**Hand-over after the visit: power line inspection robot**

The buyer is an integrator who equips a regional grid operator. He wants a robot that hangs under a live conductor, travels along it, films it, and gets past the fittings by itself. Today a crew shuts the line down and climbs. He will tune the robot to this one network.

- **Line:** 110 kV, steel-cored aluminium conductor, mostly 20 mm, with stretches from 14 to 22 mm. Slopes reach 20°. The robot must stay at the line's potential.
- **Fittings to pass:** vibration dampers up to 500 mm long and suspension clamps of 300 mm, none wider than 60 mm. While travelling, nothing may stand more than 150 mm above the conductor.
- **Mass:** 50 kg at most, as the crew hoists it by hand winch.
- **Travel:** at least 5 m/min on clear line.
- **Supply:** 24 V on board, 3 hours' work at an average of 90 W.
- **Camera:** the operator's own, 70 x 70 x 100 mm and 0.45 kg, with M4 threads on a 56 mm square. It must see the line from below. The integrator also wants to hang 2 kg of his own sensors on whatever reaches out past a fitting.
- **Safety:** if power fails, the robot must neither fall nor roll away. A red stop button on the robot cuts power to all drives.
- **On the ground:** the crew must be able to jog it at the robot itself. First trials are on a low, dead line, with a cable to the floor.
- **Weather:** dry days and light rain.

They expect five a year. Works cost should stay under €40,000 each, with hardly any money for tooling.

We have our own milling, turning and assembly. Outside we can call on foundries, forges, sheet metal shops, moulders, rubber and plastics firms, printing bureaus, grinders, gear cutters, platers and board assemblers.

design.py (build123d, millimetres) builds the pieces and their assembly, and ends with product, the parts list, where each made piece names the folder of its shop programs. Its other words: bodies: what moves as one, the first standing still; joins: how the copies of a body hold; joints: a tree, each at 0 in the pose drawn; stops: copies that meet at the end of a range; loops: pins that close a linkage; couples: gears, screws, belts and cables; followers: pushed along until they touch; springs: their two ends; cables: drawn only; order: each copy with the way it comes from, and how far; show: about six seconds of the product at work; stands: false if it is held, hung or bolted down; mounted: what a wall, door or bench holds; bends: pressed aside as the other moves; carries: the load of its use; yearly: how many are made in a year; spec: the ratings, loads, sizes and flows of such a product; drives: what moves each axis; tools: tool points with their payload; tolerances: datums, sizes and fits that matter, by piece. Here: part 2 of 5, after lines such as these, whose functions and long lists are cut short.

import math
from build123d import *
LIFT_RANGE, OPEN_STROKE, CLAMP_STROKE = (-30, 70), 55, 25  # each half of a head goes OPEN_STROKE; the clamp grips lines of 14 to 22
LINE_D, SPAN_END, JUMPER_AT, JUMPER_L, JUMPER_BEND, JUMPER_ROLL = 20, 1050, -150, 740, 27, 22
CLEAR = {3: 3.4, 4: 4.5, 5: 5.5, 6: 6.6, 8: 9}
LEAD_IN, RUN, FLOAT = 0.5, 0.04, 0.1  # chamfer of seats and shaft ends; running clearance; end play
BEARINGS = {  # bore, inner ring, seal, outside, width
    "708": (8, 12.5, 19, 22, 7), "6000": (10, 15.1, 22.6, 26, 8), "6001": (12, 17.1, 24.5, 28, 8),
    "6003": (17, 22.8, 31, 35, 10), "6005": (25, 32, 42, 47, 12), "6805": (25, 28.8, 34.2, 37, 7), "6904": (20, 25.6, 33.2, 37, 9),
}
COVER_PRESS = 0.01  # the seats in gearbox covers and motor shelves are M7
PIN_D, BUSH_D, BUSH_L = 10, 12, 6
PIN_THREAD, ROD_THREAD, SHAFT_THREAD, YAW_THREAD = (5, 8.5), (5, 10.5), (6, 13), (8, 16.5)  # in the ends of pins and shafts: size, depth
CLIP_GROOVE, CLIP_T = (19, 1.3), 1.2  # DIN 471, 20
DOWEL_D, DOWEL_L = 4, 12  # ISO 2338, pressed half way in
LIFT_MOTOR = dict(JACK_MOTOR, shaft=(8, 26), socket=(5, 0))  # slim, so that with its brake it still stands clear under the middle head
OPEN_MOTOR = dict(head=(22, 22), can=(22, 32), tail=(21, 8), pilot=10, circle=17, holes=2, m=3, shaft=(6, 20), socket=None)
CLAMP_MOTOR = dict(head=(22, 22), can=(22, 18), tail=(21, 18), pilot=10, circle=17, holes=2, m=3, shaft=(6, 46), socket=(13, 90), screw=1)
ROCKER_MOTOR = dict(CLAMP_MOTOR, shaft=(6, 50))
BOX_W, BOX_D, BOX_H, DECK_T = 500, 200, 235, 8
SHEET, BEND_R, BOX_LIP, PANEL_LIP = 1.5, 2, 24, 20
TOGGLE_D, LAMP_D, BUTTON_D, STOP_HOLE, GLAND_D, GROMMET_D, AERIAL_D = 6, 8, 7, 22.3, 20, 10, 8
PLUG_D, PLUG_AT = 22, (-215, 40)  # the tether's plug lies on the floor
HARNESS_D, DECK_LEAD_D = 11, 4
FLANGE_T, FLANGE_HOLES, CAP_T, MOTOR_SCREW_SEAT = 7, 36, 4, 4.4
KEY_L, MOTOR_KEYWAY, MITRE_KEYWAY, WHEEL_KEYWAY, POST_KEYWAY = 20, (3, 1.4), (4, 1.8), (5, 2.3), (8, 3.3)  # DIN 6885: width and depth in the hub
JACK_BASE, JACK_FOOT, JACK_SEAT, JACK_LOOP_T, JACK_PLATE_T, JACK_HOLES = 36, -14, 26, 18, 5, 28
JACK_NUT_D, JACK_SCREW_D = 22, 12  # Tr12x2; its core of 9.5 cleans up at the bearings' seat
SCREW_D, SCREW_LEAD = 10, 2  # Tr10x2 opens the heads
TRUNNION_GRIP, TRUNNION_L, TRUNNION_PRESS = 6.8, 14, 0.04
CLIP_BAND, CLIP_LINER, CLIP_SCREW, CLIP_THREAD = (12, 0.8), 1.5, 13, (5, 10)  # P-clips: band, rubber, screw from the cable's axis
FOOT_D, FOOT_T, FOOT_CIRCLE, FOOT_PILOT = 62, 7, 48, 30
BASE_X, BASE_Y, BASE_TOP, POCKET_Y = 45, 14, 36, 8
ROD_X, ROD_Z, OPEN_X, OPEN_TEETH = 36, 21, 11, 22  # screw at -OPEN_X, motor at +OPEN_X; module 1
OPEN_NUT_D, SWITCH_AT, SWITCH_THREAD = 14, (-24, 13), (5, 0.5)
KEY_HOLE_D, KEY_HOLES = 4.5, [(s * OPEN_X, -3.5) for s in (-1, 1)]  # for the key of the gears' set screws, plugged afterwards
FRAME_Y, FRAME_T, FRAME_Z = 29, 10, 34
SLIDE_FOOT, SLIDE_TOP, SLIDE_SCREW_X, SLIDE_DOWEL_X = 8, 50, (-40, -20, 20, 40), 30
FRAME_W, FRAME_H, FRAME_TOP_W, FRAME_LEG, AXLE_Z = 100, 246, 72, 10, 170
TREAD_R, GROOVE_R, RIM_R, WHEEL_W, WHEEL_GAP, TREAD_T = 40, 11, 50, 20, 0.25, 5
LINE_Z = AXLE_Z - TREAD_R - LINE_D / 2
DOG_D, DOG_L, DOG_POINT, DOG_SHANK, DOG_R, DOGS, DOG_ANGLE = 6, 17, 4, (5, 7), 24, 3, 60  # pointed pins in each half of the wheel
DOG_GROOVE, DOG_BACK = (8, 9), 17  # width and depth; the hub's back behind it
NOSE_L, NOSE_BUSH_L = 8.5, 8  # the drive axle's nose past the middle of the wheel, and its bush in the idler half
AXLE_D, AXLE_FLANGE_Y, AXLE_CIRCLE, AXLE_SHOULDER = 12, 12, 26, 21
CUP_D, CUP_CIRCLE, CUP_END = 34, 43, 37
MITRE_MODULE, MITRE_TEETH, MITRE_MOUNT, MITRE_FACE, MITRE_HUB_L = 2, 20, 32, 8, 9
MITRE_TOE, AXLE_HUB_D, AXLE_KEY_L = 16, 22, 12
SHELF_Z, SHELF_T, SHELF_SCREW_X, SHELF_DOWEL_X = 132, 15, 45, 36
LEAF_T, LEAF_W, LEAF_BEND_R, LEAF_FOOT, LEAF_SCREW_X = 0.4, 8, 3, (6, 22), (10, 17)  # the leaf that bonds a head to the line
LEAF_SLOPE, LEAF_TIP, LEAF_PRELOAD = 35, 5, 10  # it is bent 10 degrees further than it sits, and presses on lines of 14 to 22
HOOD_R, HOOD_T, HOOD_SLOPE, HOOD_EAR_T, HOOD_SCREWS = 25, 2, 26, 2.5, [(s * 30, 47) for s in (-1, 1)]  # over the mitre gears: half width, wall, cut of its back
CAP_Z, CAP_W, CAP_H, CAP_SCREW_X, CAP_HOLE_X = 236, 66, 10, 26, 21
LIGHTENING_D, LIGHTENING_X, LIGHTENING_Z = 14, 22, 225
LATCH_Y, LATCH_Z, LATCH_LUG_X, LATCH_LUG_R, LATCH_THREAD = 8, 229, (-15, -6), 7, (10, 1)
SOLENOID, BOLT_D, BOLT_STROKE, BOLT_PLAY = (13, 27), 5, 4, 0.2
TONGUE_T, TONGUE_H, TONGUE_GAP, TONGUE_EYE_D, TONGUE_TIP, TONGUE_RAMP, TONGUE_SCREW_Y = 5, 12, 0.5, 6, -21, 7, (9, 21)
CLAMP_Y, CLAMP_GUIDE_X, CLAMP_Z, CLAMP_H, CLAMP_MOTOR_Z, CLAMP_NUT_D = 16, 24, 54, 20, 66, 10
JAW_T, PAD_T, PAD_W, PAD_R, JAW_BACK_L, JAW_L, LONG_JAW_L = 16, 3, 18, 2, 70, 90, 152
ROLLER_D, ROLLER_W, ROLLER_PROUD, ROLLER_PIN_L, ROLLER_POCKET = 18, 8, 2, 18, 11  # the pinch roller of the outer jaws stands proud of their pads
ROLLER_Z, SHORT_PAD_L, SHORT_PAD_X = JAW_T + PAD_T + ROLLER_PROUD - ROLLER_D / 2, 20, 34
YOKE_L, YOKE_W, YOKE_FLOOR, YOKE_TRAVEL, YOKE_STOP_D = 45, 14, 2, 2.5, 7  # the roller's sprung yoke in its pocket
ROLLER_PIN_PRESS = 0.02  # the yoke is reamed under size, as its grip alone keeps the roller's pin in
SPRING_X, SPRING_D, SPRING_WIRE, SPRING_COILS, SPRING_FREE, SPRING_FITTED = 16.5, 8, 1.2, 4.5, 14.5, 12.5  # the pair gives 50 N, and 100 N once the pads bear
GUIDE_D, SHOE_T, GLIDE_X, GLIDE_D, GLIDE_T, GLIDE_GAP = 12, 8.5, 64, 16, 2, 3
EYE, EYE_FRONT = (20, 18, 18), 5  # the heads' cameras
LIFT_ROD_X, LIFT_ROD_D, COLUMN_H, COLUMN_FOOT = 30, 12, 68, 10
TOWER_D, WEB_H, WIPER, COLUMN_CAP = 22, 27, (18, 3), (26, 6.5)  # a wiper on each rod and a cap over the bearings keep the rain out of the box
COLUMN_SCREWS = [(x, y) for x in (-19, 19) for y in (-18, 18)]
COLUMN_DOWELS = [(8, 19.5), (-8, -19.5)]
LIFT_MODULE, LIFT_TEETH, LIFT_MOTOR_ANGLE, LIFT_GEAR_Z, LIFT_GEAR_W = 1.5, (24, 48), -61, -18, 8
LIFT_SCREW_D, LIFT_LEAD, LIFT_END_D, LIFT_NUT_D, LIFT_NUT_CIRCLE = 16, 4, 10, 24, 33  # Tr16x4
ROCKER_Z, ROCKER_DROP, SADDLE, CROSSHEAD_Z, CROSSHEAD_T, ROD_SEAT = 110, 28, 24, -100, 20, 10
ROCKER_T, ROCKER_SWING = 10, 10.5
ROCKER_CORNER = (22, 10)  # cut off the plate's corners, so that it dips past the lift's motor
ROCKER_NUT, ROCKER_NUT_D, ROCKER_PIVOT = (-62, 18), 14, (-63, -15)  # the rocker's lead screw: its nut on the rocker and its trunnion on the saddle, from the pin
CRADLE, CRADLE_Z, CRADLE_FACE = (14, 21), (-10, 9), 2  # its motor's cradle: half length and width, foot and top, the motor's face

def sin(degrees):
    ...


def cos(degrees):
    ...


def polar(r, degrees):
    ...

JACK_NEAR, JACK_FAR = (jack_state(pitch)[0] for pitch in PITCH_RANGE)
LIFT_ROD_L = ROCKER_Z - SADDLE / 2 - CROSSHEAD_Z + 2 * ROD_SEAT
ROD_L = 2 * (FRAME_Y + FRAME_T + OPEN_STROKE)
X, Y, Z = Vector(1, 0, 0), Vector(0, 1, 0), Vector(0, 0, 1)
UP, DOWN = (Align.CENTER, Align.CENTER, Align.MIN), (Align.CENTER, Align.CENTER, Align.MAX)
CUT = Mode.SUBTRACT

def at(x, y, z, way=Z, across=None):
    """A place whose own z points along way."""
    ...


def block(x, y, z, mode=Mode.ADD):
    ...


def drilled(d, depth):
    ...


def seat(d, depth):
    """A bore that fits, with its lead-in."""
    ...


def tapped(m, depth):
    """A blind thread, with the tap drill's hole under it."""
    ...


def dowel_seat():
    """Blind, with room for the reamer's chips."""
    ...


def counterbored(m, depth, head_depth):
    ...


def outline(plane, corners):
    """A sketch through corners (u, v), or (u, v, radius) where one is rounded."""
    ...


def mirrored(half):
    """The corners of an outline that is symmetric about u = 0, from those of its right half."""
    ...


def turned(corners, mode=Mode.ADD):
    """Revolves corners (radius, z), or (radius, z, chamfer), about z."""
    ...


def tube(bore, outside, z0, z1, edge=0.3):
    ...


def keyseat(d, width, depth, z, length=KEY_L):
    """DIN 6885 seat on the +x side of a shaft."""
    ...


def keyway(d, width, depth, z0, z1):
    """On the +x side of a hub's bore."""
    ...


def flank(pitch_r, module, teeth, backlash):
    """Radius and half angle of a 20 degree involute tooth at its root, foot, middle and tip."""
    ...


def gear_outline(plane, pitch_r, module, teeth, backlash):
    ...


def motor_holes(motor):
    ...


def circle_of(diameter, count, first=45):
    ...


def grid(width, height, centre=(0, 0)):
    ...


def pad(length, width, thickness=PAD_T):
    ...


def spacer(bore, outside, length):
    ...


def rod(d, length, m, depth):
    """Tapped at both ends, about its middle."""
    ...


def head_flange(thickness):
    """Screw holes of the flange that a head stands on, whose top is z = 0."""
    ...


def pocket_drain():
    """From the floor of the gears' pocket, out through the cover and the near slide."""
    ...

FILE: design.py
def spur_gear(module, teeth, width, bore, hub_d, hub_l):
    """Teeth from z = 0 up, then the hub with its M4 set screw on +x."""
    with BuildPart() as gear:
        extrude(gear_outline(Plane.XY, module * teeth / 2, module, teeth, 0.08 * module), amount=width)
        Cylinder(hub_d / 2, width + hub_l, align=UP)
        with Locations(at(0, 0, width + hub_l), at(0, 0, 0, -Z)):
            seat(bore, width + hub_l)
        with Locations(at(hub_d / 2, 0, width + hub_l / 2, X)):
            drilled(4, hub_d / 2)
    return gear.part


OPEN_GEAR_W, OPEN_HUB_D, OPEN_HUB_L = 6.8, 18, 7


def make_opening_gear():
    return spur_gear(1, OPEN_TEETH, OPEN_GEAR_W, SCREW_D, OPEN_HUB_D, OPEN_HUB_L)


def make_opening_pinion():
    return spur_gear(1, OPEN_TEETH, OPEN_GEAR_W, OPEN_MOTOR["shaft"][0], OPEN_HUB_D, OPEN_HUB_L)


def make_head_rod():
    return rod(PIN_D - RUN, ROD_L, *ROD_THREAD)


def head_slide(side):
    """Carries a half frame on the rods; the far one (side 1) passes over the opening motor and holds the switch."""
    inner, face, outer = side * BASE_Y, side * FRAME_Y, side * (FRAME_Y + FRAME_T)
    corners = mirrored([(BASE_X, SLIDE_FOOT, 3), (BASE_X, SLIDE_TOP, 3), (14, SLIDE_TOP, 1), (14, 39, 5)])
    with BuildPart() as slide:
        extrude(outline(Plane.XZ.offset(-inner), corners), amount=FRAME_Y - BASE_Y, dir=Y * side)
        for s in (-1, 1):
            boss = [(s * (ROD_X - 9), SLIDE_FOOT, 3), (s * BASE_X, SLIDE_FOOT, 3), (s * BASE_X, FRAME_Z), (s * (ROD_X - 9), FRAME_Z, 3)]
            if side > 0 and s < 0:  # a toe brings the switch's nut out to where a spanner reaches it
                boss[:1] = [(s * (ROD_X - 9), ROD_Z, 6), (SWITCH_AT[0] + 4.5, SWITCH_AT[1] + 2.5, 4), (SWITCH_AT[0] + 4.5, SLIDE_FOOT, 3)]
            extrude(outline(Plane.XZ.offset(-face), boss), amount=FRAME_T, dir=Y * side)
            with Locations(at(s * ROD_X, outer, ROD_Z, Y * side)):
                seat(BUSH_D, FRAME_Y)
        with Locations(at(-OPEN_X, face, ROD_Z, Y * side)):
            seat(OPEN_NUT_D, FRAME_Y)
        with Locations(*[at(x, face, (FRAME_Z + SLIDE_TOP) / 2, Y * side) for x in SLIDE_SCREW_X]):
            tapped(4, 9.2)
        with Locations(*[at(s * SLIDE_DOWEL_X, face, (FRAME_Z + SLIDE_TOP) / 2, Y * side) for s in (-1, 1)]):
            dowel_seat()
        if side > 0:
            with Locations(at(OPEN_X, face, ROD_Z, Y)):
                drilled(OPEN_MOTOR["head"][0] + 1, FRAME_Y)
            with Locations(at(SWITCH_AT[0], inner, SWITCH_AT[1], -Y)):
                drilled(CLEAR[5], FRAME_Y - BASE_Y)
                drilled(SWITCH_THREAD[0], FRAME_Y)  # M5x0.5
        else:
            pocket_drain()
    return slide.part


def make_near_slide():
    return head_slide(-1)


def make_far_slide():
    return head_slide(1)


# ---- Half of a head: y outward from the line, z from the half frame's lower edge
FRAME_HOLES = [(x, (SLIDE_TOP - FRAME_Z) / 2) for x in SLIDE_SCREW_X]
SHELF_HOLES = [(s * SHELF_SCREW_X, SHELF_Z + SHELF_T / 2) for s in (-1, 1)]
FRAME_DOWELS = [(s * SLIDE_DOWEL_X, (SLIDE_TOP - FRAME_Z) / 2) for s in (-1, 1)]
SHELF_DOWELS = [(s * SHELF_DOWEL_X, SHELF_Z + SHELF_T / 2) for s in (-1, 1)]
LEAF_HOLES = [(x, LINE_Z) for x in LEAF_SCREW_X]
CAP_HOLES = [(s * CAP_SCREW_X, CAP_Z + CAP_H / 2) for s in (-1, 1)]
CLAMP_HOLES = [(s * (FRAME_W - FRAME_LEG) / 2, CLAMP_Z + CLAMP_H - 6) for s in (-1, 1)]
CLAMP_DOWELS = [(x, CLAMP_Z + 5) for x, _ in CLAMP_HOLES]


def make_half_frame():
    half, inner, plane = FRAME_W / 2, FRAME_W / 2 - FRAME_LEG, Plane.XZ.offset(-FRAME_Y)
    windows = [[(inner, SLIDE_TOP - FRAME_Z, 5), (inner, LINE_Z - 10, 5)], [(24, LINE_Z + 6, 5), (30, AXLE_Z - 27, 5)], [(34, AXLE_Z + 27, 4), (18, AXLE_Z + 43, 12)]]
    with BuildPart() as frame:
        extrude(outline(plane, mirrored([(half, 0, 3), (half, AXLE_Z - 10, 100), (FRAME_TOP_W / 2, FRAME_H, 4)])), amount=-FRAME_T)
        for window in windows:
            extrude(outline(plane, mirrored(window)), amount=-FRAME_T, mode=CUT)
        with Locations(*[at(k * LIGHTENING_X, FRAME_Y, LIGHTENING_Z, -Y) for k in (-1, 0, 1)]):
            drilled(LIGHTENING_D, FRAME_T)
        with Locations(at(0, FRAME_Y, AXLE_Z, -Y)):
            seat(CUP_D, CUP_END - FRAME_Y + FLOAT)
            drilled(24, FRAME_T)
        with Locations(*[at(x, FRAME_Y, AXLE_Z + z, -Y) for x, z in circle_of(CUP_CIRCLE, 4)]):
            drilled(4, FRAME_T)  # M4
        with Locations(*[at(x, FRAME_Y, z, -Y) for x, z in FRAME_HOLES + SHELF_HOLES + CAP_HOLES + CLAMP_HOLES]):
            drilled(CLEAR[4], FRAME_T)
        with Locations(*[at(x, FRAME_Y, z, -Y) for x, z in FRAME_DOWELS + CLAMP_DOWELS], *[at(x, FRAME_Y + FRAME_T, z, Y) for x, z in SHELF_DOWELS]):
            seat(DOWEL_D, FRAME_T)
        with Locations(*[at(x, FRAME_Y, z, -Y) for x, z in LEAF_HOLES]):
            drilled(3, FRAME_T)  # M3; the leaf's seat is masked from the anodising
    return frame.part


def leaf_corners():
    """The bonding leaf's inner face, x and y: foot, root, the corner of its crown, and tip."""
    back, crown = FRAME_Y - LEAF_T, LINE_D / 2 - (LEAF_BEND_R + LEAF_T) * (1 / cos(LEAF_SLOPE) - 1)
    x = LEAF_FOOT[1] + (back - crown) / math.tan(math.radians(LEAF_SLOPE))
    return [(LEAF_FOOT[0], back), (LEAF_FOOT[1], back), (x, crown), (x + LEAF_TIP * cos(LEAF_SLOPE), crown + LEAF_TIP * sin(LEAF_SLOPE))]


def make_bonding_leaf():  # its crown wipes the side of the line and keeps the robot at the line's potential
    foot, root, crown, tip = leaf_corners()
    shifted = lambda spot, degrees, by=LEAF_T: tuple(Vector(spot) + Vector(polar(by, degrees)))[:2]
    inner = [foot, (*root, LEAF_BEND_R), (*crown, LEAF_BEND_R + LEAF_T), tip]
    outer = [shifted(foot, 90), (*shifted(root, 90 - LEAF_SLOPE / 2, LEAF_T / cos(LEAF_SLOPE / 2)), LEAF_BEND_R + LEAF_T), (*shifted(crown, 90, LEAF_T / cos(LEAF_SLOPE)), LEAF_BEND_R), shifted(tip, 90 + LEAF_SLOPE)]
    with BuildPart() as leaf:
        extrude(outline(Plane.XY.offset(LINE_Z), inner + outer[::-1]), amount=LEAF_W / 2, both=True)
        with Locations(*[at(x, FRAME_Y, z, Y) for x, z in LEAF_HOLES]):
            drilled(CLEAR[3], LEAF_T)
    return leaf.part


def frame_threads(holes):
    """M4 threads in the edge that lies against a half frame's inner face."""
    with Locations(*[at(x, FRAME_Y, z, Y) for x, z in holes]):
        tapped(4, 9.2)


def cap_blank(lug_x, lug_y):
    """The top of a half frame, with a lug under it for its half of the latch."""
    with BuildPart() as cap:
        extrude(outline(Plane.XY.offset(CAP_Z), mirrored([(CAP_W / 2, WHEEL_GAP, 4), (CAP_W / 2, FRAME_Y)])), amount=CAP_H)
        with Locations(*[(k * CAP_HOLE_X, 11, CAP_Z + CAP_H) for k in (-1, 0, 1)]):
            drilled(10, CAP_H)
        block(lug_x, lug_y, (LATCH_Z - LATCH_LUG_R, CAP_Z))
        frame_threads(CAP_HOLES)
    return cap.part


TONGUE_X = TONGUE_GAP - LATCH_LUG_X[0]  # the tongue's inner face, in the near half


def make_frame_cap():
    blank = cap_blank((-LATCH_LUG_X[1], TONGUE_X), (TONGUE_SCREW_Y[0] - 6, TONGUE_SCREW_Y[1] + 6))
    with BuildPart() as cap:
        add(blank)
        with Locations(*[at(TONGUE_X, y, LATCH_Z, X) for y in TONGUE_SCREW_Y]):
            drilled(4, TONGUE_X)  # M4
    return cap.part


def make_latch_cap():
    blank = cap_blank(LATCH_LUG_X, (WHEEL_GAP, 2 * LATCH_Y))
    with BuildPart() as cap:
        add(blank)
        with Locations(at(0, LATCH_Y, LATCH_Z, X)):
            drilled(LATCH_THREAD[0], -LATCH_LUG_X[0])  # M10x1
    return cap.part


def make_latch_tongue():  # its ramp lifts the bolt as the head shuts; its play is set at its screws
    back, end = TONGUE_X + TONGUE_T, TONGUE_SCREW_Y[1] + 6
    eye = (TONGUE_EYE_D - BOLT_D) / 2 - BOLT_PLAY - LATCH_Y
    with BuildPart() as tongue:
        extrude(outline(Plane.XY.offset(LATCH_Z), [(TONGUE_X, end), (TONGUE_X, TONGUE_TIP + TONGUE_RAMP, 3), (back - 1, TONGUE_TIP), (back, TONGUE_TIP), (back, end)]), amount=TONGUE_H / 2, both=True)
        with Locations(at(back, eye, LATCH_Z, X)):
            seat(TONGUE_EYE_D, TONGUE_T)
        with Locations(*[at(back, y, LATCH_Z, X) for y in TONGUE_SCREW_Y]):
            drilled(CLEAR[4], TONGUE_T)
    return tongue.part


# The turned pieces on the wheel's axis have z outward from the line


def make_axle_cup():
    r, outside = (CUP_D - RUN) / 2, BEARINGS["6001"][3] / 2
    lip = AXLE_SHOULDER - 2
    with BuildPart() as cup:
        turned([(12, lip), (r, lip, 0.3), (r, FRAME_Y - 5), (26, FRAME_Y - 5, 0.3), (26, FRAME_Y, 0.3), (r, FRAME_Y), (r, CUP_END, LEAD_IN), (outside, CUP_END, LEAD_IN), (outside, AXLE_SHOULDER), (12, AXLE_SHOULDER)])
        with Locations(*[(*p, FRAME_Y) for p in circle_of(CUP_CIRCLE, 4)]):
            drilled(CLEAR[4], 5)
    return cup.part


def axle(nose, end):
    """nose: the corners of its inner end, up to the pilot that centres the hub."""
    r, pilot, back = AXLE_D / 2, (AXLE_D - RUN) / 2, AXLE_FLANGE_Y + 5
    with BuildPart() as shaft:
        turned([*nose, (pilot, AXLE_FLANGE_Y), (17, AXLE_FLANGE_Y, 0.3), (17, back, 0.3), (8.5, back), (8.5, AXLE_SHOULDER), (r, AXLE_SHOULDER), (r, end, LEAD_IN), (0, end)])
        with Locations(*[(*p, back) for p in circle_of(AXLE_CIRCLE, 3, 0)]):
            drilled(4, 5)  # M4
    return shaft.part


AXLE_END, AXLE_KEY_Z = CUP_END + MITRE_TOE - 0.2, CUP_END + MITRE_TOE / 2


def make_drive_axle():  # its nose enters a bush in the other half of the wheel as the head shuts
    nose = (PIN_D - RUN) / 2
    blank = axle([(0, -NOSE_L), (nose, -NOSE_L, 1.5), (nose, 1), ((AXLE_D - RUN) / 2, 1, LEAD_IN)], AXLE_END)
    with BuildPart() as shaft:
        add(blank)
        keyseat(AXLE_D, MITRE_KEYWAY[0], 2.5, AXLE_KEY_Z, AXLE_KEY_L)
        with Locations((0, 0, AXLE_END)):
            tapped(*PIN_THREAD)
    return shaft.part


def make_idler_axle():
    blank = axle([(0, NOSE_L + 0.5), ((AXLE_D - RUN) / 2, NOSE_L + 0.5, LEAD_IN)], CUP_END - 0.2)
    with BuildPart() as shaft:
        add(blank)
        with Locations((0, 0, CUP_END - 0.2)):
            tapped(*ROD_THREAD)
    return shaft.part


HUB_RIM = [(TREAD_R - TREAD_T, WHEEL_GAP), (TREAD_R - TREAD_T, 6), (RIM_R - TREAD_T, 16), (RIM_R - TREAD_T, WHEEL_W)]
DOG_FLOOR, DOG_PLACES = WHEEL_GAP + DOG_GROOVE[1], circle_of(2 * DOG_R, DOGS, DOG_ANGLE)


def hub_blank():
    with BuildPart() as blank:
        turned([(AXLE_D / 2, WHEEL_GAP, LEAD_IN), *HUB_RIM, (38, WHEEL_W), (33, DOG_BACK), (18, DOG_BACK), (18, AXLE_FLANGE_Y), (AXLE_D / 2, AXLE_FLANGE_Y, LEAD_IN)])
    return blank.part


def make_wheel_hub():
    """Each half's dogs run in the other's groove. Where two meet as the head shuts, their points turn the idler half aside."""
    blank, half = hub_blank(), DOG_GROOVE[0] / 2
    with BuildPart() as hub:
        add(blank)
        turned([(DOG_R - half, 0), (DOG_R + half, 0), (DOG_R + half, DOG_FLOOR), (DOG_R - half, DOG_FLOOR)], CUT)
        with Locations(*[(*p, DOG_BACK) for p in DOG_PLACES]):
            drilled(DOG_SHANK[0], DOG_BACK - DOG_FLOOR)  # reamed
        with Locations(*[at(*p, WHEEL_GAP, -Z) for p in circle_of(AXLE_CIRCLE, 3, 0)]):
            counterbored(4, AXLE_FLANGE_Y, 4.5)
    return hub.part


def make_wheel_tread():  # half of the groove for a 20 mm conductor
    groove = lambda a: (TREAD_R + GROOVE_R * (1 - cos(a)), GROOVE_R * sin(a))
    first, flare = math.degrees(math.asin(WHEEL_GAP / GROOVE_R)), 55
    rim = groove(flare)[1] + (RIM_R - groove(flare)[0]) / math.tan(math.radians(flare))
    with BuildPart() as tread:
        with BuildSketch(Plane.XZ):
            with BuildLine():
                ThreePointArc(groove(first), groove(flare / 2), groove(flare))
                Polyline(groove(flare), (RIM_R, rim), (RIM_R, WHEEL_W), *HUB_RIM[::-1], groove(first))
            make_face()
        revolve(axis=Axis.Z)
    return tread.part


WHEEL_MOTOR_Y = CUP_END + MITRE_MOUNT


def make_wheel_motor_shelf():  # its bearing carries the motor's mitre gear
    face, top, (_, _, _, outside, width) = FRAME_Y + FRAME_T, SHELF_Z + SHELF_T, BEARINGS["6805"]
    corners = [(FRAME_W / 2, face), (FRAME_W / 2, face + 14, 3), (HOOD_R, face + 16, 8), (HOOD_R, WHEEL_MOTOR_Y + HOOD_R, 6)]
    with BuildPart() as shelf:
        extrude(outline(Plane.XY.offset(SHELF_Z), mirrored(corners)), amount=SHELF_T)
        with Locations((0, WHEEL_MOTOR_Y, top)):
            seat(outside - COVER_PRESS, width)
            drilled(outside - 4, SHELF_T)
        with Locations(*[at(*p, SHELF_Z, -Z) for p in grid(FLANGE_HOLES, FLANGE_HOLES, (0, WHEEL_MOTOR_Y))]):
            tapped(4, 8.2)
        with Locations(*[at(x, face, z, -Y) for x, z in SHELF_HOLES]):
            tapped(4, 9.2)
        with Locations(*[at(x, face, z, -Y) for x, z in SHELF_DOWELS]):
            dowel_seat()
        with Locations(*[(*p, top) for p in HOOD_SCREWS]):
            tapped(3, 6.5)
    return shelf.part


def make_mitre_gear_hood():  # bedded in sealant on shelf and frame, it keeps the grease in and the rain out
    face, foot = FRAME_Y + FRAME_T, SHELF_Z + SHELF_T
    ear_x, ear_y = HOOD_SCREWS[1]

    def shell(wall):
        back, top, cut = WHEEL_MOTOR_Y + HOOD_R - wall, AXLE_Z + HOOD_R - wall, HOOD_SLOPE - wall * (2 - math.sqrt(2))
        with BuildPart() as solid:
            extrude(outline(Plane.YZ, [(face, foot), (back, foot), (back, top - cut, 14 - wall), (back - cut, top, 14 - wall), (face, top)]), amount=HOOD_R - wall, both=True)
            fillet([edge for edge in solid.edges() if abs(edge.center().X) > 1 and edge.center().Y > face + 1 and edge.center().Z > foot + 1], 6 - wall)
        return solid.part

    outside, room = shell(0), shell(HOOD_T)
    with BuildPart() as hood:
        add(outside)
        extrude(outline(Plane.XY.offset(foot), mirrored([(ear_x + 4.5, ear_y - 5, 4), (ear_x + 4.5, ear_y + 5, 4)])), amount=HOOD_EAR_T)
        add(room, mode=CUT)
        with Locations(*[(*p, foot + HOOD_EAR_T) for p in HOOD_SCREWS]):
            drilled(CLEAR[3] + 0.2, HOOD_EAR_T)
    return hood.part


def make_clamp_bracket():
    top = CLAMP_Z + CLAMP_H
    with BuildPart() as bracket:
        extrude(outline(Plane.XY.offset(CLAMP_Z), mirrored([(20, 1, 10), (FRAME_W / 2, 13, 4), (FRAME_W / 2, FRAME_Y)])), amount=CLAMP_H)
        with Locations(at(0, CLAMP_Y, CLAMP_Z, -Z)):
            drilled(CLAMP_MOTOR["head"][0] + 0.5, CLAMP_MOTOR_Z - CLAMP_Z)
            drilled(CLAMP_MOTOR["pilot"] + 0.1, CLAMP_H)
        with Locations(*[(x, CLAMP_Y, top) for x, _ in motor_holes(CLAMP_MOTOR)]):
            counterbored(3, top - CLAMP_MOTOR_Z, 4.4)
        with Locations(*[at(s * CLAMP_GUIDE_X, CLAMP_Y, CLAMP_Z, -Z) for s in (-1, 1)]):
            seat(GUIDE_D + 2, CLAMP_H)
        frame_threads(CLAMP_HOLES)
        with Locations(*[at(x, FRAME_Y, z, Y) for x, z in CLAMP_DOWELS]):
            dowel_seat()
    return bracket.part


def jaw(length):
    """Its underside is z = 0; the pad lies along y = 0, under the line."""
    with BuildPart() as piece:
        extrude(outline(Plane.XY, mirrored([(length / 2, -10, 3), (length / 2, 10, 3), (JAW_BACK_L / 2, 10, 5), (JAW_BACK_L / 2, FRAME_Y - 2, 5)])), amount=JAW_T)
        with Locations(at(0, CLAMP_Y, 0, -Z)):
            drilled(CLAMP_NUT_D, JAW_T)
            drilled(CLAMP_NUT_D + 5, 2)
        with Locations(*[at(s * CLAMP_GUIDE_X, CLAMP_Y, 0, -Z) for s in (-1, 1)]):
            seat(GUIDE_D, JAW_T)
    return piece.part


def make_guide_pin():  # its foot is pressed through the jaw, flush with its top
    foot, journal, end = (GUIDE_D + TRUNNION_PRESS) / 2, (GUIDE_D - RUN) / 2, CLAMP_H + CLAMP_STROKE
    with BuildPart() as pin:
        turned([(0, -JAW_T), (foot, -JAW_T, LEAD_IN), (foot, -LEAD_IN), (journal, -LEAD_IN), (journal, end, LEAD_IN), (0, end)])
        with Locations((0, 0, end)):
            tapped(*SHAFT_THREAD)
    return pin.part


def roller_window(half_length):
    half = ROLLER_W / 2 + 0.3
    extrude(outline(Plane.XY, mirrored([(half_length, -half, 2.2), (half_length, half, 2.2)])), amount=JAW_T, mode=CUT)


def make_clamp_jaw():
    """Raised until its roller touches, it keeps the line in the wheel's groove and gives the wheel grip; raised further, the roller gives way and the pads brake."""
    x, y = YOKE_L / 2 + FLOAT, YOKE_W / 2 + FLOAT
    blank = jaw(JAW_L)
    with BuildPart() as piece:
        add(blank)
        extrude(outline(Plane.XY.offset(YOKE_FLOOR), mirrored([(x, -y, 4.5), (x, y, 4.5)])), amount=JAW_T, mode=CUT)
        roller_window(ROLLER_D / 2 - 1)  # it also drains the pocket
        with Locations(at(0, -10, ROLLER_Z + (DOWEL_D - YOKE_STOP_D) / 2, -Y)):
            drilled(YOKE_STOP_D, CLAMP_Y + 10)  # the ends of the roller's pin rise against the top of this hole
    return piece.part


def make_roller_yoke():
    foot, x, y = YOKE_FLOOR + YOKE_TRAVEL, YOKE_L / 2, YOKE_W / 2
    with BuildPart() as yoke:
        extrude(outline(Plane.XY.offset(foot), mirrored([(x, -y, 5), (x, y, 5)])), amount=JAW_T - foot)
        roller_window(ROLLER_POCKET)
        with Locations(*[at(s * SPRING_X, 0, foot, -Z) for s in (-1, 1)]):
            drilled(SPRING_D + 0.5, SPRING_FITTED - YOKE_TRAVEL)
            drilled(2, JAW_T)
        with Locations(at(0, -y, ROLLER_Z, -Y)):
            seat(DOWEL_D - ROLLER_PIN_PRESS, YOKE_W)
    return yoke.part


def make_roller_spring():
    with BuildPart() as spring:
        Cylinder(SPRING_D / 2, SPRING_FITTED, align=UP)
        Cylinder(SPRING_D / 2 - SPRING_WIRE, SPRING_FITTED, align=UP, mode=CUT)
    return spring.part


def make_long_clamp_jaw():
    return jaw(LONG_JAW_L)


def make_jaw_pad():
    return pad(SHORT_PAD_L, PAD_W)


def make_long_jaw_pad():
    return pad(LONG_JAW_L - 4, PAD_W)


SHOE_Z = LINE_Z + LINE_D / 2 + GLIDE_GAP + GLIDE_T


def make_brake_shoe():
    """Its two glides run clear of the line; they only guard it from the metal if the head is knocked out of square."""
    end, gap = LONG_JAW_L / 2, RIM_R + 2
    half = [(gap, WHEEL_W + 1, 5), (gap, -10, 3), (end, -10, 3), (end, FRAME_Y, 6)]
    with BuildPart() as shoe:
        extrude(outline(Plane.XY.offset(SHOE_Z), mirrored(half)), amount=SHOE_T)
        with Locations(*[(s * GLIDE_X, 0, SHOE_Z + SHOE_T) for s in (-1, 1)]):
            drilled(6, SHOE_T)  # M6
        with Locations(*[at(x, FRAME_Y, z, Y) for x, z in SHELF_HOLES]):
            drilled(4, FRAME_Y - WHEEL_W)  # M4
    return shoe.part


# ---- Middle column, from the middle of the deck's top


def make_lift_column():
    width, outside = BEARINGS["6000"][4], BEARINGS["6000"][3]
    with BuildPart() as column:
        extrude(outline(Plane.XY, mirrored([(26, -24, 5), (LIFT_ROD_X + 13, -12, 5), (LIFT_ROD_X + 13, 12, 5), (26, 24, 5)])), amount=COLUMN_FOOT)
        with BuildSketch():
            SlotCenterToCenter(2 * LIFT_ROD_X, TOWER_D)
            Circle(17)
            fillet([v for v in vertices() if abs(v.X) < 17 and abs(v.Y) > 1], 8.5)
        extrude(amount=WEB_H)
        with Locations((-LIFT_ROD_X, 0), (LIFT_ROD_X, 0)):
            Cylinder(TOWER_D / 2, COLUMN_H, align=UP)
        with Locations(*[at(s * LIFT_ROD_X, 0, 0, -Z) for s in (-1, 1)]):
            seat(LIFT_ROD_D + 2, COLUMN_H)
        with Locations(*[(s * LIFT_ROD_X, 0, COLUMN_H) for s in (-1, 1)]):
            seat(*WIPER)
        with Locations(*[(s * LIFT_ROD_X, 0, COLUMN_H - WIPER[1]) for s in (-1, 1)]):
            seat(LIFT_ROD_D + 2, COLUMN_H)
        with Locations((0, 0, WEB_H)):
            seat(*COLUMN_CAP)
        with Locations(at(0, 0, 0, -Z)):
            seat(outside, 2 * width + FLOAT)
            drilled(22, COLUMN_H)
        with Locations(*[at(*p, 0, -Z) for p in COLUMN_DOWELS]):
            seat(DOWEL_D, COLUMN_FOOT)
        with Locations(*[(*p, COLUMN_FOOT) for p in COLUMN_SCREWS]):
            drilled(CLEAR[5], COLUMN_FOOT)
    return column.part


def make_lift_rod():
    return rod(LIFT_ROD_D - RUN, LIFT_ROD_L, *SHAFT_THREAD)


def make_lift_stop_sleeve():  # meets the deck at the top of the stroke
    return spacer(LIFT_ROD_D + 0.2, 16, -DECK_T - CROSSHEAD_Z - LIFT_RANGE[1])


def make_lift_gear():
    return spur_gear(LIFT_MODULE, LIFT_TEETH[0], LIFT_GEAR_W, LIFT_END_D, 20, -LIFT_GEAR_Z - LIFT_GEAR_W)


def make_lift_motor_gear():
    return spur_gear(LIFT_MODULE, LIFT_TEETH[1], LIFT_GEAR_W, LIFT_MOTOR["shaft"][0], 22, 9)


def make_crosshead():  # its top is z = 0
    with BuildPart() as head:
        extrude(outline(Plane.XY, mirrored([(14, -22, 8), (LIFT_ROD_X + 11, -9, 6), (LIFT_ROD_X + 11, 9, 6), (14, 22, 8)])), amount=-CROSSHEAD_T)
        seat(LIFT_NUT_D, CROSSHEAD_T)
        with Locations(*circle_of(LIFT_NUT_CIRCLE, 4)):
            tapped(4, 8.2)
        with Locations((-LIFT_ROD_X, 0), (LIFT_ROD_X, 0)):
            seat(LIFT_ROD_D, ROD_SEAT)
            drilled(CLEAR[6], CROSSHEAD_T)
    return head.part


FORK_Y, FORK_T, EAR_Y = SADDLE / 2 + 1 + FLOAT, 8, CRADLE[1] + 1 + FLOAT

def make_saddle():  # about the rocker's pin
    h, end, (px, pz) = SADDLE / 2, LIFT_ROD_X + 11, ROCKER_PIVOT
    beam, tip, top, outer = px + CRADLE[0] + 2, px - 9, -2, EAR_Y + TRUNNION_GRIP
    fork = [(0, 0), (0, h), (beam + 11, h, 3), (beam + 11, outer, 3), (tip, outer), (tip, EAR_Y), (beam, EAR_Y, 3), (beam, 0)]
    with BuildPart() as saddle:
        extrude(outline(Plane.XY, mirrored([(end, -h, 6), (end, h, 6)])), amount=h, both=True)
        for s in (-1, 1):  # the fork of the rocker's drive
            extrude(outline(Plane.XY.offset(-h), [(c[0], s * c[1], *c[2:]) for c in fork]), amount=h + top, dir=Z)
            block((tip, beam - 3), (s * EAR_Y, s * outer), (pz - 9, -h))
            with Locations(at(px, s * outer, pz, Y * s)):
                seat(PIN_D, TRUNNION_GRIP)
        with Locations(*[at(0, s * h, 0, Y * s) for s in (-1, 1)]):
            seat(BUSH_D, SADDLE)
        with Locations(*[at(s * LIFT_ROD_X, 0, -h, -Z) for s in (-1, 1)]):
            seat(LIFT_ROD_D, ROD_SEAT)
        with Locations(*[(s * LIFT_ROD_X, 0, h) for s in (-1, 1)]):
            counterbored(6, SADDLE, 7)
    return saddle.part


def make_rocker():
    """Its drive sets the middle head square to the line and holds it so; its plate meets the saddle at each end of the swing."""
    half, outer, (nx, nz) = FOOT_D / 2, FORK_Y + FORK_T, (ROCKER_NUT[0], ROCKER_NUT[1] - ROCKER_DROP)
    plan = [(half, half - ROCKER_CORNER[1], 10), (half - ROCKER_CORNER[0], half, 10), (-16, half, 10), (-half, outer, 10), (-half - 8, outer), (-half - 8, FORK_Y), (2.5 - half, FORK_Y, 6)]
    with BuildPart() as rocker:
        extrude(outline(Plane.XY, plan + [(c[0], -c[1], *c[2:]) for c in plan[::-1]]), amount=-ROCKER_T)
        Cylinder((FOOT_PILOT - RUN) / 2, 2, align=UP)
        for s in (-1, 1):
            side = Plane.XZ.offset(-s * FORK_Y)
            extrude(outline(side, mirrored([(10, -ROCKER_DROP - 10, 6), (10, -ROCKER_T)])), amount=FORK_T, dir=Y * s)
            extrude(outline(side, [(-24, 0), (nx + nz, 0, 8), (nx + nz, 2 * nz, 8), (-24, 2 * nz)]), amount=FORK_T, dir=Y * s)  # the arms of its nut
        with Locations(at(0, -outer, -ROCKER_DROP, -Y)):
            seat(PIN_D, 2 * outer)
        with Locations(at(nx, -outer, nz, -Y)):
            seat(ROCKER_NUT_D, 2 * outer)
        with Locations(at(0, half, -ROCKER_T / 2, Y)):
            tapped(*CLIP_THREAD)
        head_flange(ROCKER_T)
    return rocker.part


def make_rocker_nut():
    r, end = (ROCKER_NUT_D - RUN) / 2, FORK_Y + FORK_T - FLOAT
    with BuildPart() as nut:
        turned([(0, -end), (r, -end, LEAD_IN), (r, end, LEAD_IN), (0, end)])
        with Locations(at(r, 0, 0, X)):
            drilled(ROCKER_MOTOR["shaft"][0], 2 * r)  # M6
    return nut.part


def make_rocker_cradle():  # about its trunnions
    (x, y), (foot, top) = CRADLE, CRADLE_Z
    with BuildPart() as cradle:
        extrude(outline(Plane.XY.offset(foot), mirrored([(x, -y, 3), (x, y, 3)])), amount=top - foot)
        with Locations(at(0, 0, foot, -Z)):
            drilled(ROCKER_MOTOR["head"][0] + 0.5, CRADLE_FACE - foot)
            drilled(ROCKER_MOTOR["pilot"] + 0.1, top - foot)
        with Locations(*[(*p, top) for p in motor_holes(ROCKER_MOTOR)]):
            counterbored(3, top - CRADLE_FACE, 3.4)
        with Locations(*[at(0, s * y, 0, Y * s) for s in (-1, 1)]):
            seat(BUSH_D, BUSH_L + 0.5)
    return cradle.part


def make_rocker_pin():
    return rod(PIN_D - RUN, 2 * (FORK_Y + FORK_T), *ROD_THREAD)


# ---- Bought pieces


def make_screw(standard, m, length):
    """ISO 4762 cap, ISO 7380 button, ISO 10642 countersunk or ISO 4026 set screw."""
    r, tip = m / 2, [(0, -length), (m / 2, -length, min(0.12 * m, 0.6))]
    head, high = {3: 2.75, 4: 3.5, 5: 4.25, 6: 5}.get(m), 0.55 * m
    dome = {3: 2.85, 4: 3.8, 5: 4.75, 6: 5.25, 8: 7}[m]
    shapes = {
        "ISO4762": ([(r, 0), (head, 0), (head, m, 0.1 * m), (0, m)], m, 0.8),
        "ISO7380": ([(r, 0), (dome, 0), (dome, 0.15 * high), (0.88 * dome, 0.45 * high), (0.66 * dome, 0.8 * high), (0.42 * dome, high), (0, high)], high, 0.62),
        "ISO10642": ([(r, -0.62 * m), (1.12 * m, 0), (0, 0)], 0, 0.62),
        "ISO4026": ([(r, 0), (0, 0)], 0, 0.5),
    }
    corners, top, key = shapes[standard]
    with BuildPart() as screw:
        turned(tip + corners)
        with BuildSketch(Plane.XY.offset(top)):
            RegularPolygon(key * m / 2, 6, major_radius=False)
        extrude(amount=-0.42 * m, mode=CUT)
    return screw.part


def make_ring(bore, outside, z0, z1):
    """Washers, plain bushes, standoffs and magnets."""
    with BuildPart() as ring:
        turned([(bore / 2, z0), (outside / 2, z0), (outside / 2, z1), (bore / 2, z1)])
    return ring.part


def make_flanged(bore, body, length, flange, thickness):
    """Flanged bushes and nuts, and clinch nuts: the flange stands on z = 0."""
    with BuildPart() as bush:
        turned([(bore / 2, -length), (body / 2, -length, 0.2), (body / 2, 0), (flange / 2, 0), (flange / 2, thickness), (bore / 2, thickness)])
    return bush.part


def raceway(r, width, play):
    """Where the balls run in the inner ring's groove."""
    return [(r, width * 0.3 + play), (r - 0.7, width * 0.3 + play), (r - 0.7, width * 0.7 - play), (r, width * 0.7 - play)]


def make_inner_ring(bearing):
    bore, shoulder, _, _, width = BEARINGS[bearing]
    return make_turned_unit([(bore / 2, 0), (shoulder / 2, 0), *raceway(shoulder / 2, width, 0), (shoulder / 2, width), (bore / 2, width)])


def make_outer_ring(bearing):
    """With its balls, and the seals that lie a little below its faces."""
    _, shoulder, seal, outside, width = BEARINGS[bearing]
    inside, seal, r = shoulder / 2 + 0.2, seal / 2, outside / 2
    with BuildPart() as ring:
        turned([(inside, 0.3), (seal, 0.3), (seal, 0), (r, 0, 0.3), (r, width, 0.3), (seal, width), (seal, width - 0.3), (inside, width - 0.3), *raceway(inside, width, 0.1)[::-1]])
    return ring.part


def make_key(width, height, length=KEY_L):
    """DIN 6885 A."""
    with BuildPart() as key:
        with BuildSketch():
            SlotOverall(length, width)
        extrude(amount=height)
        chamfer(key.faces().sort_by(Axis.Z)[0].edges() + key.faces().sort_by(Axis.Z)[-1].edges(), 0.3)
    return key.part


def make_dowel(length):
    return make_turned_unit([(0, 0), (DOWEL_D / 2, 0, 0.4), (DOWEL_D / 2, length, 0.4), (0, length)])


def make_circlip():
    with BuildPart() as clip:
        with BuildSketch():
            with Locations((0, 0.6)):
                Circle(11.5)
            with Locations((-3.4, -11), (3.4, -11)):
                Circle(2.1)
                Circle(1, mode=CUT)
            Circle(CLIP_GROOVE[0] / 2, mode=CUT)
            Rectangle(3.3, 16, align=(Align.CENTER, Align.MAX), mode=CUT)
        extrude(amount=CLIP_T)
    return clip.part


PLUNGER_D, PLUNGER_L = 7, 12  # inside the latch's solenoid


def make_latch_solenoid():
    """Its shoulder stands on z = 0; the threaded nose below it is the bolt's guide."""
    (d, length), nose, r, room = SOLENOID, LATCH_LUG_X[0] - LATCH_LUG_X[1], LATCH_THREAD[0] / 2, PLUNGER_D / 2 + FLOAT
    inside = [(0, PLUNGER_L + BOLT_STROKE), (room, PLUNGER_L + BOLT_STROKE), (room, 0), (BOLT_D / 2, 0), (BOLT_D / 2, nose)]
    with BuildPart() as case:
        turned([*inside, (r, nose, LEAD_IN), (r, 0), (d / 2, 0), (d / 2, length, LEAD_IN), (0, length)])
        for s in (-1, 1):
            block((s * (d / 2 - 1), s * d), (-d, d), (length - 5, length), CUT)  # spanner flats
    return case.part


def make_latch_bolt():
    r, tip = (BOLT_D - RUN) / 2, LATCH_LUG_X[0] - LATCH_LUG_X[1] - BOLT_STROKE
    return make_turned_unit([(0, tip), (r, tip, LEAD_IN), (r, 0), (PLUNGER_D / 2, 0), (PLUNGER_D / 2, PLUNGER_L), (0, PLUNGER_L)])


def make_column_cap():
    """A shallow cup, pressed in mouth down until its top is flush at z = 0."""
    r, height = COLUMN_CAP[0] / 2, COLUMN_CAP[1]
    return make_turned_unit([(0, 0), (r, 0, 0.3), (r, -height, LEAD_IN), (r - 2, -height), (r - 2, -2), (0, -2)])


def make_sealing_plug():
    r = KEY_HOLE_D / 2
    return make_turned_unit([(0, -3), (r, -3, 0.4), (r, 0), (r + 1.5, 0), (r + 1.5, 1, 0.4), (0, 1)])


def make_rod_wiper():
    """Its case stands on z = 0; its lip leans up and in, and presses on the rod."""
    (d, height), r = WIPER, LIFT_ROD_D / 2
    top = height - 0.2
    return make_turned_unit([(r + 0.6, 0), (d / 2, 0, 0.3), (d / 2, top), (d / 2 - 1, top), (r + 1.6, height / 2), (r + 0.4, top), (r - 0.2, top), (r - 0.2, top - 0.4), (r + 0.6, 1)])


def motor_length(motor):
    return motor["head"][1] + motor["can"][1] + motor["tail"][1]


def make_gearmotor(motor):
    """Gearhead and can; the face is z = 0."""
    (head, head_l), (can, can_l), bore = motor["head"], motor["can"], motor["shaft"][0] / 2 + 0.05
    seam = lambda z: [(head / 2, z), (head / 2 - 0.4, z), (head / 2 - 0.4, z - 0.8), (head / 2, z - 0.8)]
    step = [(head / 2, -head_l + (head - can) / 2), (can / 2, -head_l)] if head > can else []
    with BuildPart() as case:
        turned([(0, -6.05), (bore + 1.5, -6.05), (bore + 1.5, -3.95), (bore, -3.95), (bore, 2), (motor["pilot"] / 2, 2, 0.3), (motor["pilot"] / 2, 0), (head / 2, 0, 0.4), *seam(-8), *seam(8 - head_l), *step, (can / 2, -head_l - can_l, 0.5), (0, -head_l - can_l)])
        with Locations(*motor_holes(motor)):
            drilled(motor["m"], 7)
    return case.part


def socket(motor):
    """Mouth of a gearmotor's keyed socket."""
    end = -motor_length(motor)
    if not motor["socket"]:
        return at(0, 0, end - 2, -Z)
    return Rot(0, 0, motor["socket"][1]) * at(motor["tail"][0] / 2 + 2, 0, end + motor["socket"][0], X)


def make_encoder(motor):
    """The cap on the motor's tail, with the socket for motor and encoder leads."""
    (d, length), end = motor["tail"], -motor_length(motor)
    with BuildPart() as cap:
        turned([(0, end), (d / 2, end, 1.2), (d / 2, end + length), (0, end + length)])
        with Locations(socket(motor)):
            Box(12, 7, 6, align=DOWN)
            Box(10, 5, 2, align=DOWN, mode=CUT)
    return cap.part


def make_motor_shaft(motor):
    d, length = motor["shaft"]
    with BuildPart() as shaft:
        turned([(0, -6), (d / 2 + 1.5, -6), (d / 2 + 1.5, -4), (d / 2, -4), (d / 2, length, 0.4), (0, length)])
        if motor.get("key"):
            width, depth, long, middle = motor["key"]
            keyseat(d, width, depth, middle, long)
        elif not motor.get("screw"):
            block((d / 2 - d / 8, d), (-d, d), (4, length), CUT)  # its flat
    return shaft.part


def make_mitre_gear(hub_d):
    """The back of the hub is z = 0 and the cone's apex z = MITRE_MOUNT; a tooth and the keyway stand on +x."""
    cone, tip = MITRE_MODULE * MITRE_TEETH / 2 / cos(45), 2 * MITRE_MODULE
    spots = [(math.tan(math.radians(45) + math.atan((r - cone) / cone)), half / cos(45)) for r, half in flank(cone, MITRE_MODULE, MITRE_TEETH / cos(45), 0.25)]
    section = lambda far: [polar(far * slope, 360 * k / MITRE_TEETH + side * half) for k in range(MITRE_TEETH) for side in (-1, 1) for slope, half in spots[::-side]]
    along = lambda distance, out: ((distance + out) * cos(45), MITRE_MOUNT - (distance - out) * cos(45))
    heel, toe = along(cone, (MITRE_HUB_L - MITRE_MOUNT) / cos(45) + cone), along(cone - MITRE_FACE, (MITRE_TOE - MITRE_MOUNT) / cos(45) + cone - MITRE_FACE)
    with BuildPart() as gear:
        loft([Face(Wire.make_polygon([(*p, MITRE_MOUNT - far) for p in section(far)])) for far in (24, 11)], ruled=True)
        turned([(0, heel[1]), heel, along(cone, tip), along(cone - MITRE_FACE, tip), toe, (0, toe[1])], Mode.INTERSECT)
        turned([(0, 0), (hub_d / 2, 0, LEAD_IN), (hub_d / 2, MITRE_HUB_L), (0, MITRE_HUB_L)])
        with Locations(at(0, 0, 0, -Z)):
            seat(AXLE_D, MITRE_MOUNT)
        keyway(AXLE_D, *MITRE_KEYWAY, 0, MITRE_MOUNT)
    return gear.part


JACK_THREAD_END = round(JACK_FAR + JACK_NUT_D / 2 - 3)


def make_jack_screw():
    with BuildPart() as screw:
        turned([(0, 0), (3.2, 0), (3.2, 6), (4, 6.6), (4, JACK_SEAT), (JACK_SCREW_D / 2, JACK_SEAT), (JACK_SCREW_D / 2, JACK_THREAD_END, 1), (0, JACK_THREAD_END)])
        for s in (-1, 1):
            block((s * 1.95, s * 5), (-5, 5), (0, 6), CUT)  # tang
    return screw.part


def make_nut(m, flats, height):
    with BuildPart() as nut:
        with BuildSketch():
            RegularPolygon(flats / 2, 6, major_radius=False)
        extrude(amount=height)
        turned([(m / 2, 0), (0.58 * flats, 0, m / 10), (0.58 * flats, height, m / 10), (m / 2, height)], Mode.INTERSECT)
    return nut.part


OPEN_SCREW_END = FRAME_Y + OPEN_STROKE + 5


def make_opening_screw():
    with BuildPart() as screw:
        turned([(0, -OPEN_SCREW_END), (SCREW_D / 2, -OPEN_SCREW_END, 1), (SCREW_D / 2, OPEN_SCREW_END, 1), (0, OPEN_SCREW_END)])
        block((SCREW_D / 2 - 1, SCREW_D), (-5, 5), (-7, 7), CUT)
    return screw.part


LIFT_SCREW_END, LIFT_SCREW_TOP = CROSSHEAD_Z + LIFT_RANGE[0] - CROSSHEAD_T - 6, 2 * BEARINGS["6000"][4] - FLOAT


def make_lift_screw():
    with BuildPart() as screw:
        turned([(0, LIFT_SCREW_END), (LIFT_SCREW_D / 2, LIFT_SCREW_END, 2), (LIFT_SCREW_D / 2, LIFT_GEAR_Z), (LIFT_END_D / 2, LIFT_GEAR_Z), (LIFT_END_D / 2, LIFT_SCREW_TOP, LEAD_IN), (0, LIFT_SCREW_TOP)])
        block((LIFT_END_D / 2 - 1, LIFT_END_D), (-6, 6), (-8, -1), CUT)
        with Locations((0, 0, LIFT_SCREW_TOP)):
            drilled(5, 12)
    return screw.part


def make_lift_nut():
    blank = make_flanged(LIFT_SCREW_D, LIFT_NUT_D, CROSSHEAD_T, 42, 4)
    with BuildPart() as nut:
        add(blank)
        with Locations(*[(*p, 4) for p in circle_of(LIFT_NUT_CIRCLE, 4)]):
            drilled(CLEAR[4], 4)
    return nut.part


def make_turned_unit(corners):
    """Round panel parts and sensors, by their outline."""
    with BuildPart() as unit:
        turned(corners)
    return unit.part


def make_toggle_switch():
    with BuildPart() as switch:
        turned([(0, -3), (3, -3), (3, 5), (1.35, 5), (1.65, 14.7, 0.8), (0, 14.7)])
        block((-6.5, 6.5), (-4, 4), (-13, -SHEET))
        with Locations((-4.5, 0, -15.5), (0, 0, -15.5), (4.5, 0, -15.5)):
            Box(1, 0.8, 5.2)
    return switch.part


def make_push_button():
    with BuildPart() as button:
        turned([(0, -14), (4.75, -14), (4.75, -SHEET), (3.5, -SHEET), (3.5, 3), (3, 3), (3, 8, 0.6), (0, 8)])
        with Locations((-2.5, 0, -16.5), (2.5, 0, -16.5)):
            Box(1, 0.6, 5.2)
    return button.part


STOP_D = 22  # threaded body in the hole
STOP_COLLAR = 29.5  # collar diameter
STOP_COLLAR_H = 11  # collar height
STOP_HEAD = 30  # mushroom head diameter
STOP_HEAD_H = 19  # head height
STOP_RISE = 39  # head's top above the panel
STOP_TRAVEL = 5  # travel to the latch
STOP_PANEL = 2  # panel thickness that it is drawn for
STOP_MAX_PANEL = 5  # thickest panel
STOP_NUT = 29  # fixing ring diameter
STOP_NUT_H = 6  # fixing ring height
STOP_DEEP = 47  # depth behind the panel's front
STOP_BLOCK_W = 10  # width of one contact block
STOP_BLOCK_L = 38  # length of the contact blocks
STOP_BLOCKS = 2  # contact blocks side by side
STOP_SCREW = 5.5  # head of a terminal screw, turned from behind


def make_stop_body():
    with BuildPart() as body:
        Cylinder(STOP_COLLAR / 2, STOP_COLLAR_H, align=(Align.CENTER, Align.CENTER, Align.MIN))
        fillet(body.edges().group_by(Axis.Z)[-1], 1.2)
        Cylinder(STOP_D / 2, STOP_MAX_PANEL + STOP_NUT_H + 2, rotation=(180, 0, 0), align=(Align.CENTER, Align.CENTER, Align.MIN))
        with Locations((0, 0, STOP_COLLAR_H)):
            Cylinder(0.41 * STOP_D + 0.15, 2 * STOP_TRAVEL + 2, mode=Mode.SUBTRACT)  # the head's stem slides here
    return body.part


def make_stop_head():
    with BuildPart() as head:
        with Locations((0, 0, STOP_RISE - STOP_HEAD_H / 2)):
            Cylinder(STOP_HEAD / 2, STOP_HEAD_H)
        fillet(head.edges().group_by(Axis.Z)[-1], 0.5 * STOP_HEAD_H)
        fillet(head.edges().group_by(Axis.Z)[0], 1.5)
        with Locations((0, 0, STOP_COLLAR_H - 0.8)):
            Cylinder(0.41 * STOP_D, STOP_RISE - STOP_COLLAR_H - 2, align=(Align.CENTER, Align.CENTER, Align.MIN))
        with BuildSketch(Plane.XY.offset(STOP_RISE)):  # arrows that show the way to turn
            for a in (0, 120, 240):
                SlotArc(CenterArc((0, 0), 0.19 * STOP_HEAD, a, 60), 0.035 * STOP_HEAD)
                with Locations(Location((0.19 * STOP_HEAD * math.cos(math.radians(a)), 0.19 * STOP_HEAD * math.sin(math.radians(a)), 0), (0, 0, a + 30))):
                    RegularPolygon(0.07 * STOP_HEAD, 3)
        extrude(amount=-0.7, mode=Mode.SUBTRACT)
    return head.part


def make_stop_nut():
    with BuildPart() as nut:
        with Locations((0, 0, -STOP_PANEL - STOP_NUT_H / 2)):
            Cylinder(STOP_NUT / 2, STOP_NUT_H)
            with PolarLocations(STOP_NUT / 2, 12):
                Cylinder(0.05 * STOP_NUT, STOP_NUT_H, mode=Mode.SUBTRACT)
            Cylinder(STOP_D / 2, STOP_NUT_H, mode=Mode.SUBTRACT)
    return nut.part


def make_stop_contacts():
    top = -STOP_MAX_PANEL - STOP_NUT_H - 2
    with BuildPart() as contacts:
        with Locations((0, 0, top - 3)):
            Box(STOP_COLLAR, STOP_COLLAR, 6)  # coupling on the body's end
        fillet(contacts.edges().filter_by(Axis.Z), 2)
        with Locations((0, 0, (top - 6 - STOP_DEEP) / 2)):
            with GridLocations(STOP_BLOCK_W, 0, STOP_BLOCKS, 1):
                Box(STOP_BLOCK_W - 0.3, STOP_BLOCK_L, STOP_DEEP + top - 6)
        with GridLocations(STOP_BLOCK_W, STOP_BLOCK_L, STOP_BLOCKS, 2):
            with Locations((0, 0, 8 - STOP_DEEP)):
                Box(4.5, 12, 4.5, mode=Mode.SUBTRACT)  # the wire goes in at the block's end
        with GridLocations(STOP_BLOCK_W, STOP_BLOCK_L - 10, STOP_BLOCKS, 2):
            with Locations((0, 0, -STOP_DEEP)):
                Cylinder(STOP_SCREW / 2 + 0.5, 6, mode=Mode.SUBTRACT)
            with Locations((0, 0, 2.2 - STOP_DEEP)):
                Cylinder(STOP_SCREW / 2, 2.4)  # terminal screw, sunk
            with Locations((0, 0, 1 - STOP_DEEP)):
                Box(STOP_SCREW, 1, 1.6, mode=Mode.SUBTRACT)
    return contacts.part


def make_gland():
    with BuildPart() as gland:
        turned([(6.5, -8), (GLAND_D / 2, -8, 0.8), (GLAND_D / 2, 0), (10.5, 0), (10.5, 22, 2.5), (6.5, 22)])
        with BuildSketch(Plane.XY, Plane.XY.offset(10)):
            RegularPolygon(11.5, 6, major_radius=False)
            Circle(8, mode=CUT)
        extrude(amount=5)
    return gland.part


def make_panel_nut(bore, flats, thickness):
    with BuildPart() as nut:
        with BuildSketch():
            RegularPolygon(flats / 2, 6, major_radius=False)
            Circle(bore / 2, mode=CUT)
        extrude(amount=thickness)
    return nut.part


def make_grommet(hole, bore, wall):
    r, lip = hole / 2, hole / 2 + 2
    return make_turned_unit([(bore / 2, -wall - 1.5), (lip, -wall - 1.5, 0.6), (lip, -wall), (r, -wall), (r, 0), (lip, 0), (lip, 1.5, 0.6), (bore / 2, 1.5)])


def make_cased_unit(size, holes=None, lens=0):
    """A bought box that stands on z = 0, with M4 threads in its base and a socket strip on top."""
    length, width, height = size
    with BuildPart() as unit:
        extrude(outline(Plane.XY, mirrored([(length / 2, -width / 2, 4), (length / 2, width / 2, 4)])), amount=height)
        block((-14, 14), (width / 2 - 16, width / 2 - 4), (height, height + 8))
        if holes:
            with Locations(*[at(*p, 0, -Z) for p in grid(*holes)]):
                drilled(4, 9)
        if lens:
            turned([(0, 0), (0, -DECK_T - 1), (lens / 2, -DECK_T - 1, 1), (lens / 2, 0)])
    return unit.part


def make_head_camera():
    """It stands on its side, with its M4 thread at the origin, and looks along +x."""
    length, height, width = EYE
    with BuildPart() as camera:
        extrude(outline(Plane.XY, [(EYE_FRONT - length, -height / 2, 2), (EYE_FRONT, -height / 2, 2), (EYE_FRONT, height / 2, 2), (EYE_FRONT - length, height / 2, 2)]), amount=width)
        with Locations(at(EYE_FRONT, 0, width / 2, X)):
            Cylinder(6, 3, align=UP)
        with Locations(at(0, 0, 0, -Z)):
            drilled(4, 10)
    return camera.part


def make_wheel_dog():
    """A pointed locating pin; its shoulder stands on z = 0."""
    r, shank = (DOG_SHANK[0] - RUN) / 2, DOG_SHANK[1]
    return make_turned_unit([(0, -shank), (r, -shank, 0.4), (r, 0), (DOG_D / 2, 0), (DOG_D / 2, DOG_L - DOG_POINT), (0, DOG_L)])


def make_harness_clip():
    """A rubber-lined P-clip, drawn as one; it lies on z = 0 with its screw at the origin, and the harness runs along y."""
    (width, band), outside = CLIP_BAND, HARNESS_D / 2 + CLIP_LINER + CLIP_BAND[1]
    with BuildPart() as clip:
        extrude(outline(Plane.XY, [(-CLIP_SCREW, -width / 2), (6, -width / 2, 4), (6, width / 2, 4), (-CLIP_SCREW, width / 2)]), amount=2 * band)
        with Locations(at(-CLIP_SCREW, 0, outside, Y)):
            Cylinder(outside, width)
            Cylinder(HARNESS_D / 2, width, mode=CUT)
        with Locations((0, 0, 2 * band)):
            drilled(5.3, 2 * band)
    return clip.part


def make_ring_terminal():
    with BuildPart() as terminal:
        tube(4.3, 9, 0, 0.8, 0.1)
        block((3.5, 9), (-2, 2), (0, 0.8))
        with Locations(at(8, 0, 2.5, X)):
            Cylinder(2.5, 8, align=UP)
    return terminal.part


def make_tether_plug():
    return make_turned_unit([(0, 0), (7, 0, 1), (7, 16), (PLUG_D / 2, 16, 1), (PLUG_D / 2, 44, 1), (9, 44), (9, 52, 0.5), (0, 52)])


def make_conductor():
    with BuildPart() as line:
        x, y = polar(JUMPER_L, 180 + JUMPER_BEND)
        with BuildLine() as path:
            FilletPolyline((SPAN_END, 0), (JUMPER_AT, 0), (JUMPER_AT + x, y), radius=150)
        with BuildSketch(Plane.YZ.offset(SPAN_END)):
            Circle(LINE_D / 2)
        sweep(path=path.line)
    return line.part


# ---- Assembly: every copy's place, body, joins and step are set down where it is put in
PLACES, BODIES, JOINS, ORDER = {}, {"line": [], "box": []}, [], []
JOINTS, LOOPS, COUPLES, FOLLOWERS, BENDS, SPRINGS, STOPS, DRIVES, TOOLS, FRAMES = [], [], [], [], [], [], [], [], [], {}
HERE = Location()
HELD = {"middle rocker": 0}


def point(frame, x=0, y=0, z=0):
    return [round(v, 4) for v in (frame * Pos(x, y, z)).position]


def heading(frame, way):
    return [round(v, 6) for v in (frame * Pos(way)).position - frame.position]


class Bench:
    """A group that is built aside. Places and ways are given in its frame."""

    def __init__(self, name, frame, body, steps=None):
        self.name, self.frame, self.body, self.steps = name, frame, body, [] if steps is None else steps

    def on(self, body, place=HERE):
        """The same group, for the pieces of another body or in another frame."""
        return Bench(self.name, self.frame * place, body, self.steps)

    def copy(self, piece, place):
        PLACES.setdefault(piece, []).append(self.frame * place)
        name = f"{piece}-{len(PLACES[piece])}"
        BODIES.setdefault(self.body, []).append(name)
        return name

    def step(self, names, way, travel, **more):
        self.steps.append({"put": names, **({"from": heading(self.frame, way), "travel": travel} if self.steps else {}), **more})

    def put(self, piece, *places, way=None, travel=30, join=None, **more):
        """Copies come in along their own z unless a way is given; join is (copy, kind)."""
        names = [self.copy(piece, place) for place in places]
        ways = [tuple(heading(place, Z)) if way is None else tuple(way) for place in places]
        for one in dict.fromkeys(ways):
            self.step([n for n, w in zip(names, ways) if w == one], Vector(one), travel, **more)
        JOINS.extend([name, *join] for name in names if join)
        return names[0] if len(names) == 1 else names

    def bearing(self, size, place, turning, way, travel=30, pressed_in=None):
        """The outer ring is pressed in, or a push fit that shoulders, spacers and covers locate."""
        outer, inner = self.copy(f"Bearing {size} outer ring", place), self.on(turning).copy(f"Bearing {size} inner ring", place)
        self.step([outer, inner], way, travel)
        JOINS.extend([[outer, pressed_in, "press"]] if pressed_in else [])
        return inner

    def motor(self, name, place, turning, spin=0, kind=None, way=None, travel=40):
        """A gearmotor, whose shaft belongs to the body that it turns."""
        kind = kind or name
        case, cap = self.copy(name, place), self.copy(f"{kind} encoder", place)
        shaft = self.on(turning).copy(f"{kind} shaft", place * Rot(0, 0, spin))
        self.step([case, cap, shaft], way or -Vector(heading(place, Z)), travel)
        return case, shaft

    def take(self, group, way, travel, **more):
        ORDER.append({"group": group.name, "steps": group.steps})
        self.step(["@" + group.name], way, travel, **more)


def joint(name, kind, on, moves, frame, axis, span=None, now=0, **more):
    """span is the whole range; now is where the pose stands in it."""
    extent = {"range": [round(v - now, 3) for v in span]} if span else {}
    JOINTS.append({"name": name, "type": kind, "on": on, "moves": moves, "at": point(frame), "axis": heading(frame, axis), **extent, **more})


def loop(first, second, frame):
    LOOPS.append({"between": [first, second], "at": point(frame), "axis": heading(frame, Y)})


def couple(follows, drive, ratio, follower, driver, **more):
    COUPLES.append({"follows": follows, "drive": drive, "ratio": ratio, "between": [follower, driver], **more})


def drive(name, motor, rated, peak, speed, **more):
    DRIVES.append({"joint": name, "by": list(motor), "rated": rated, "peak": peak, "speed": speed, **more})
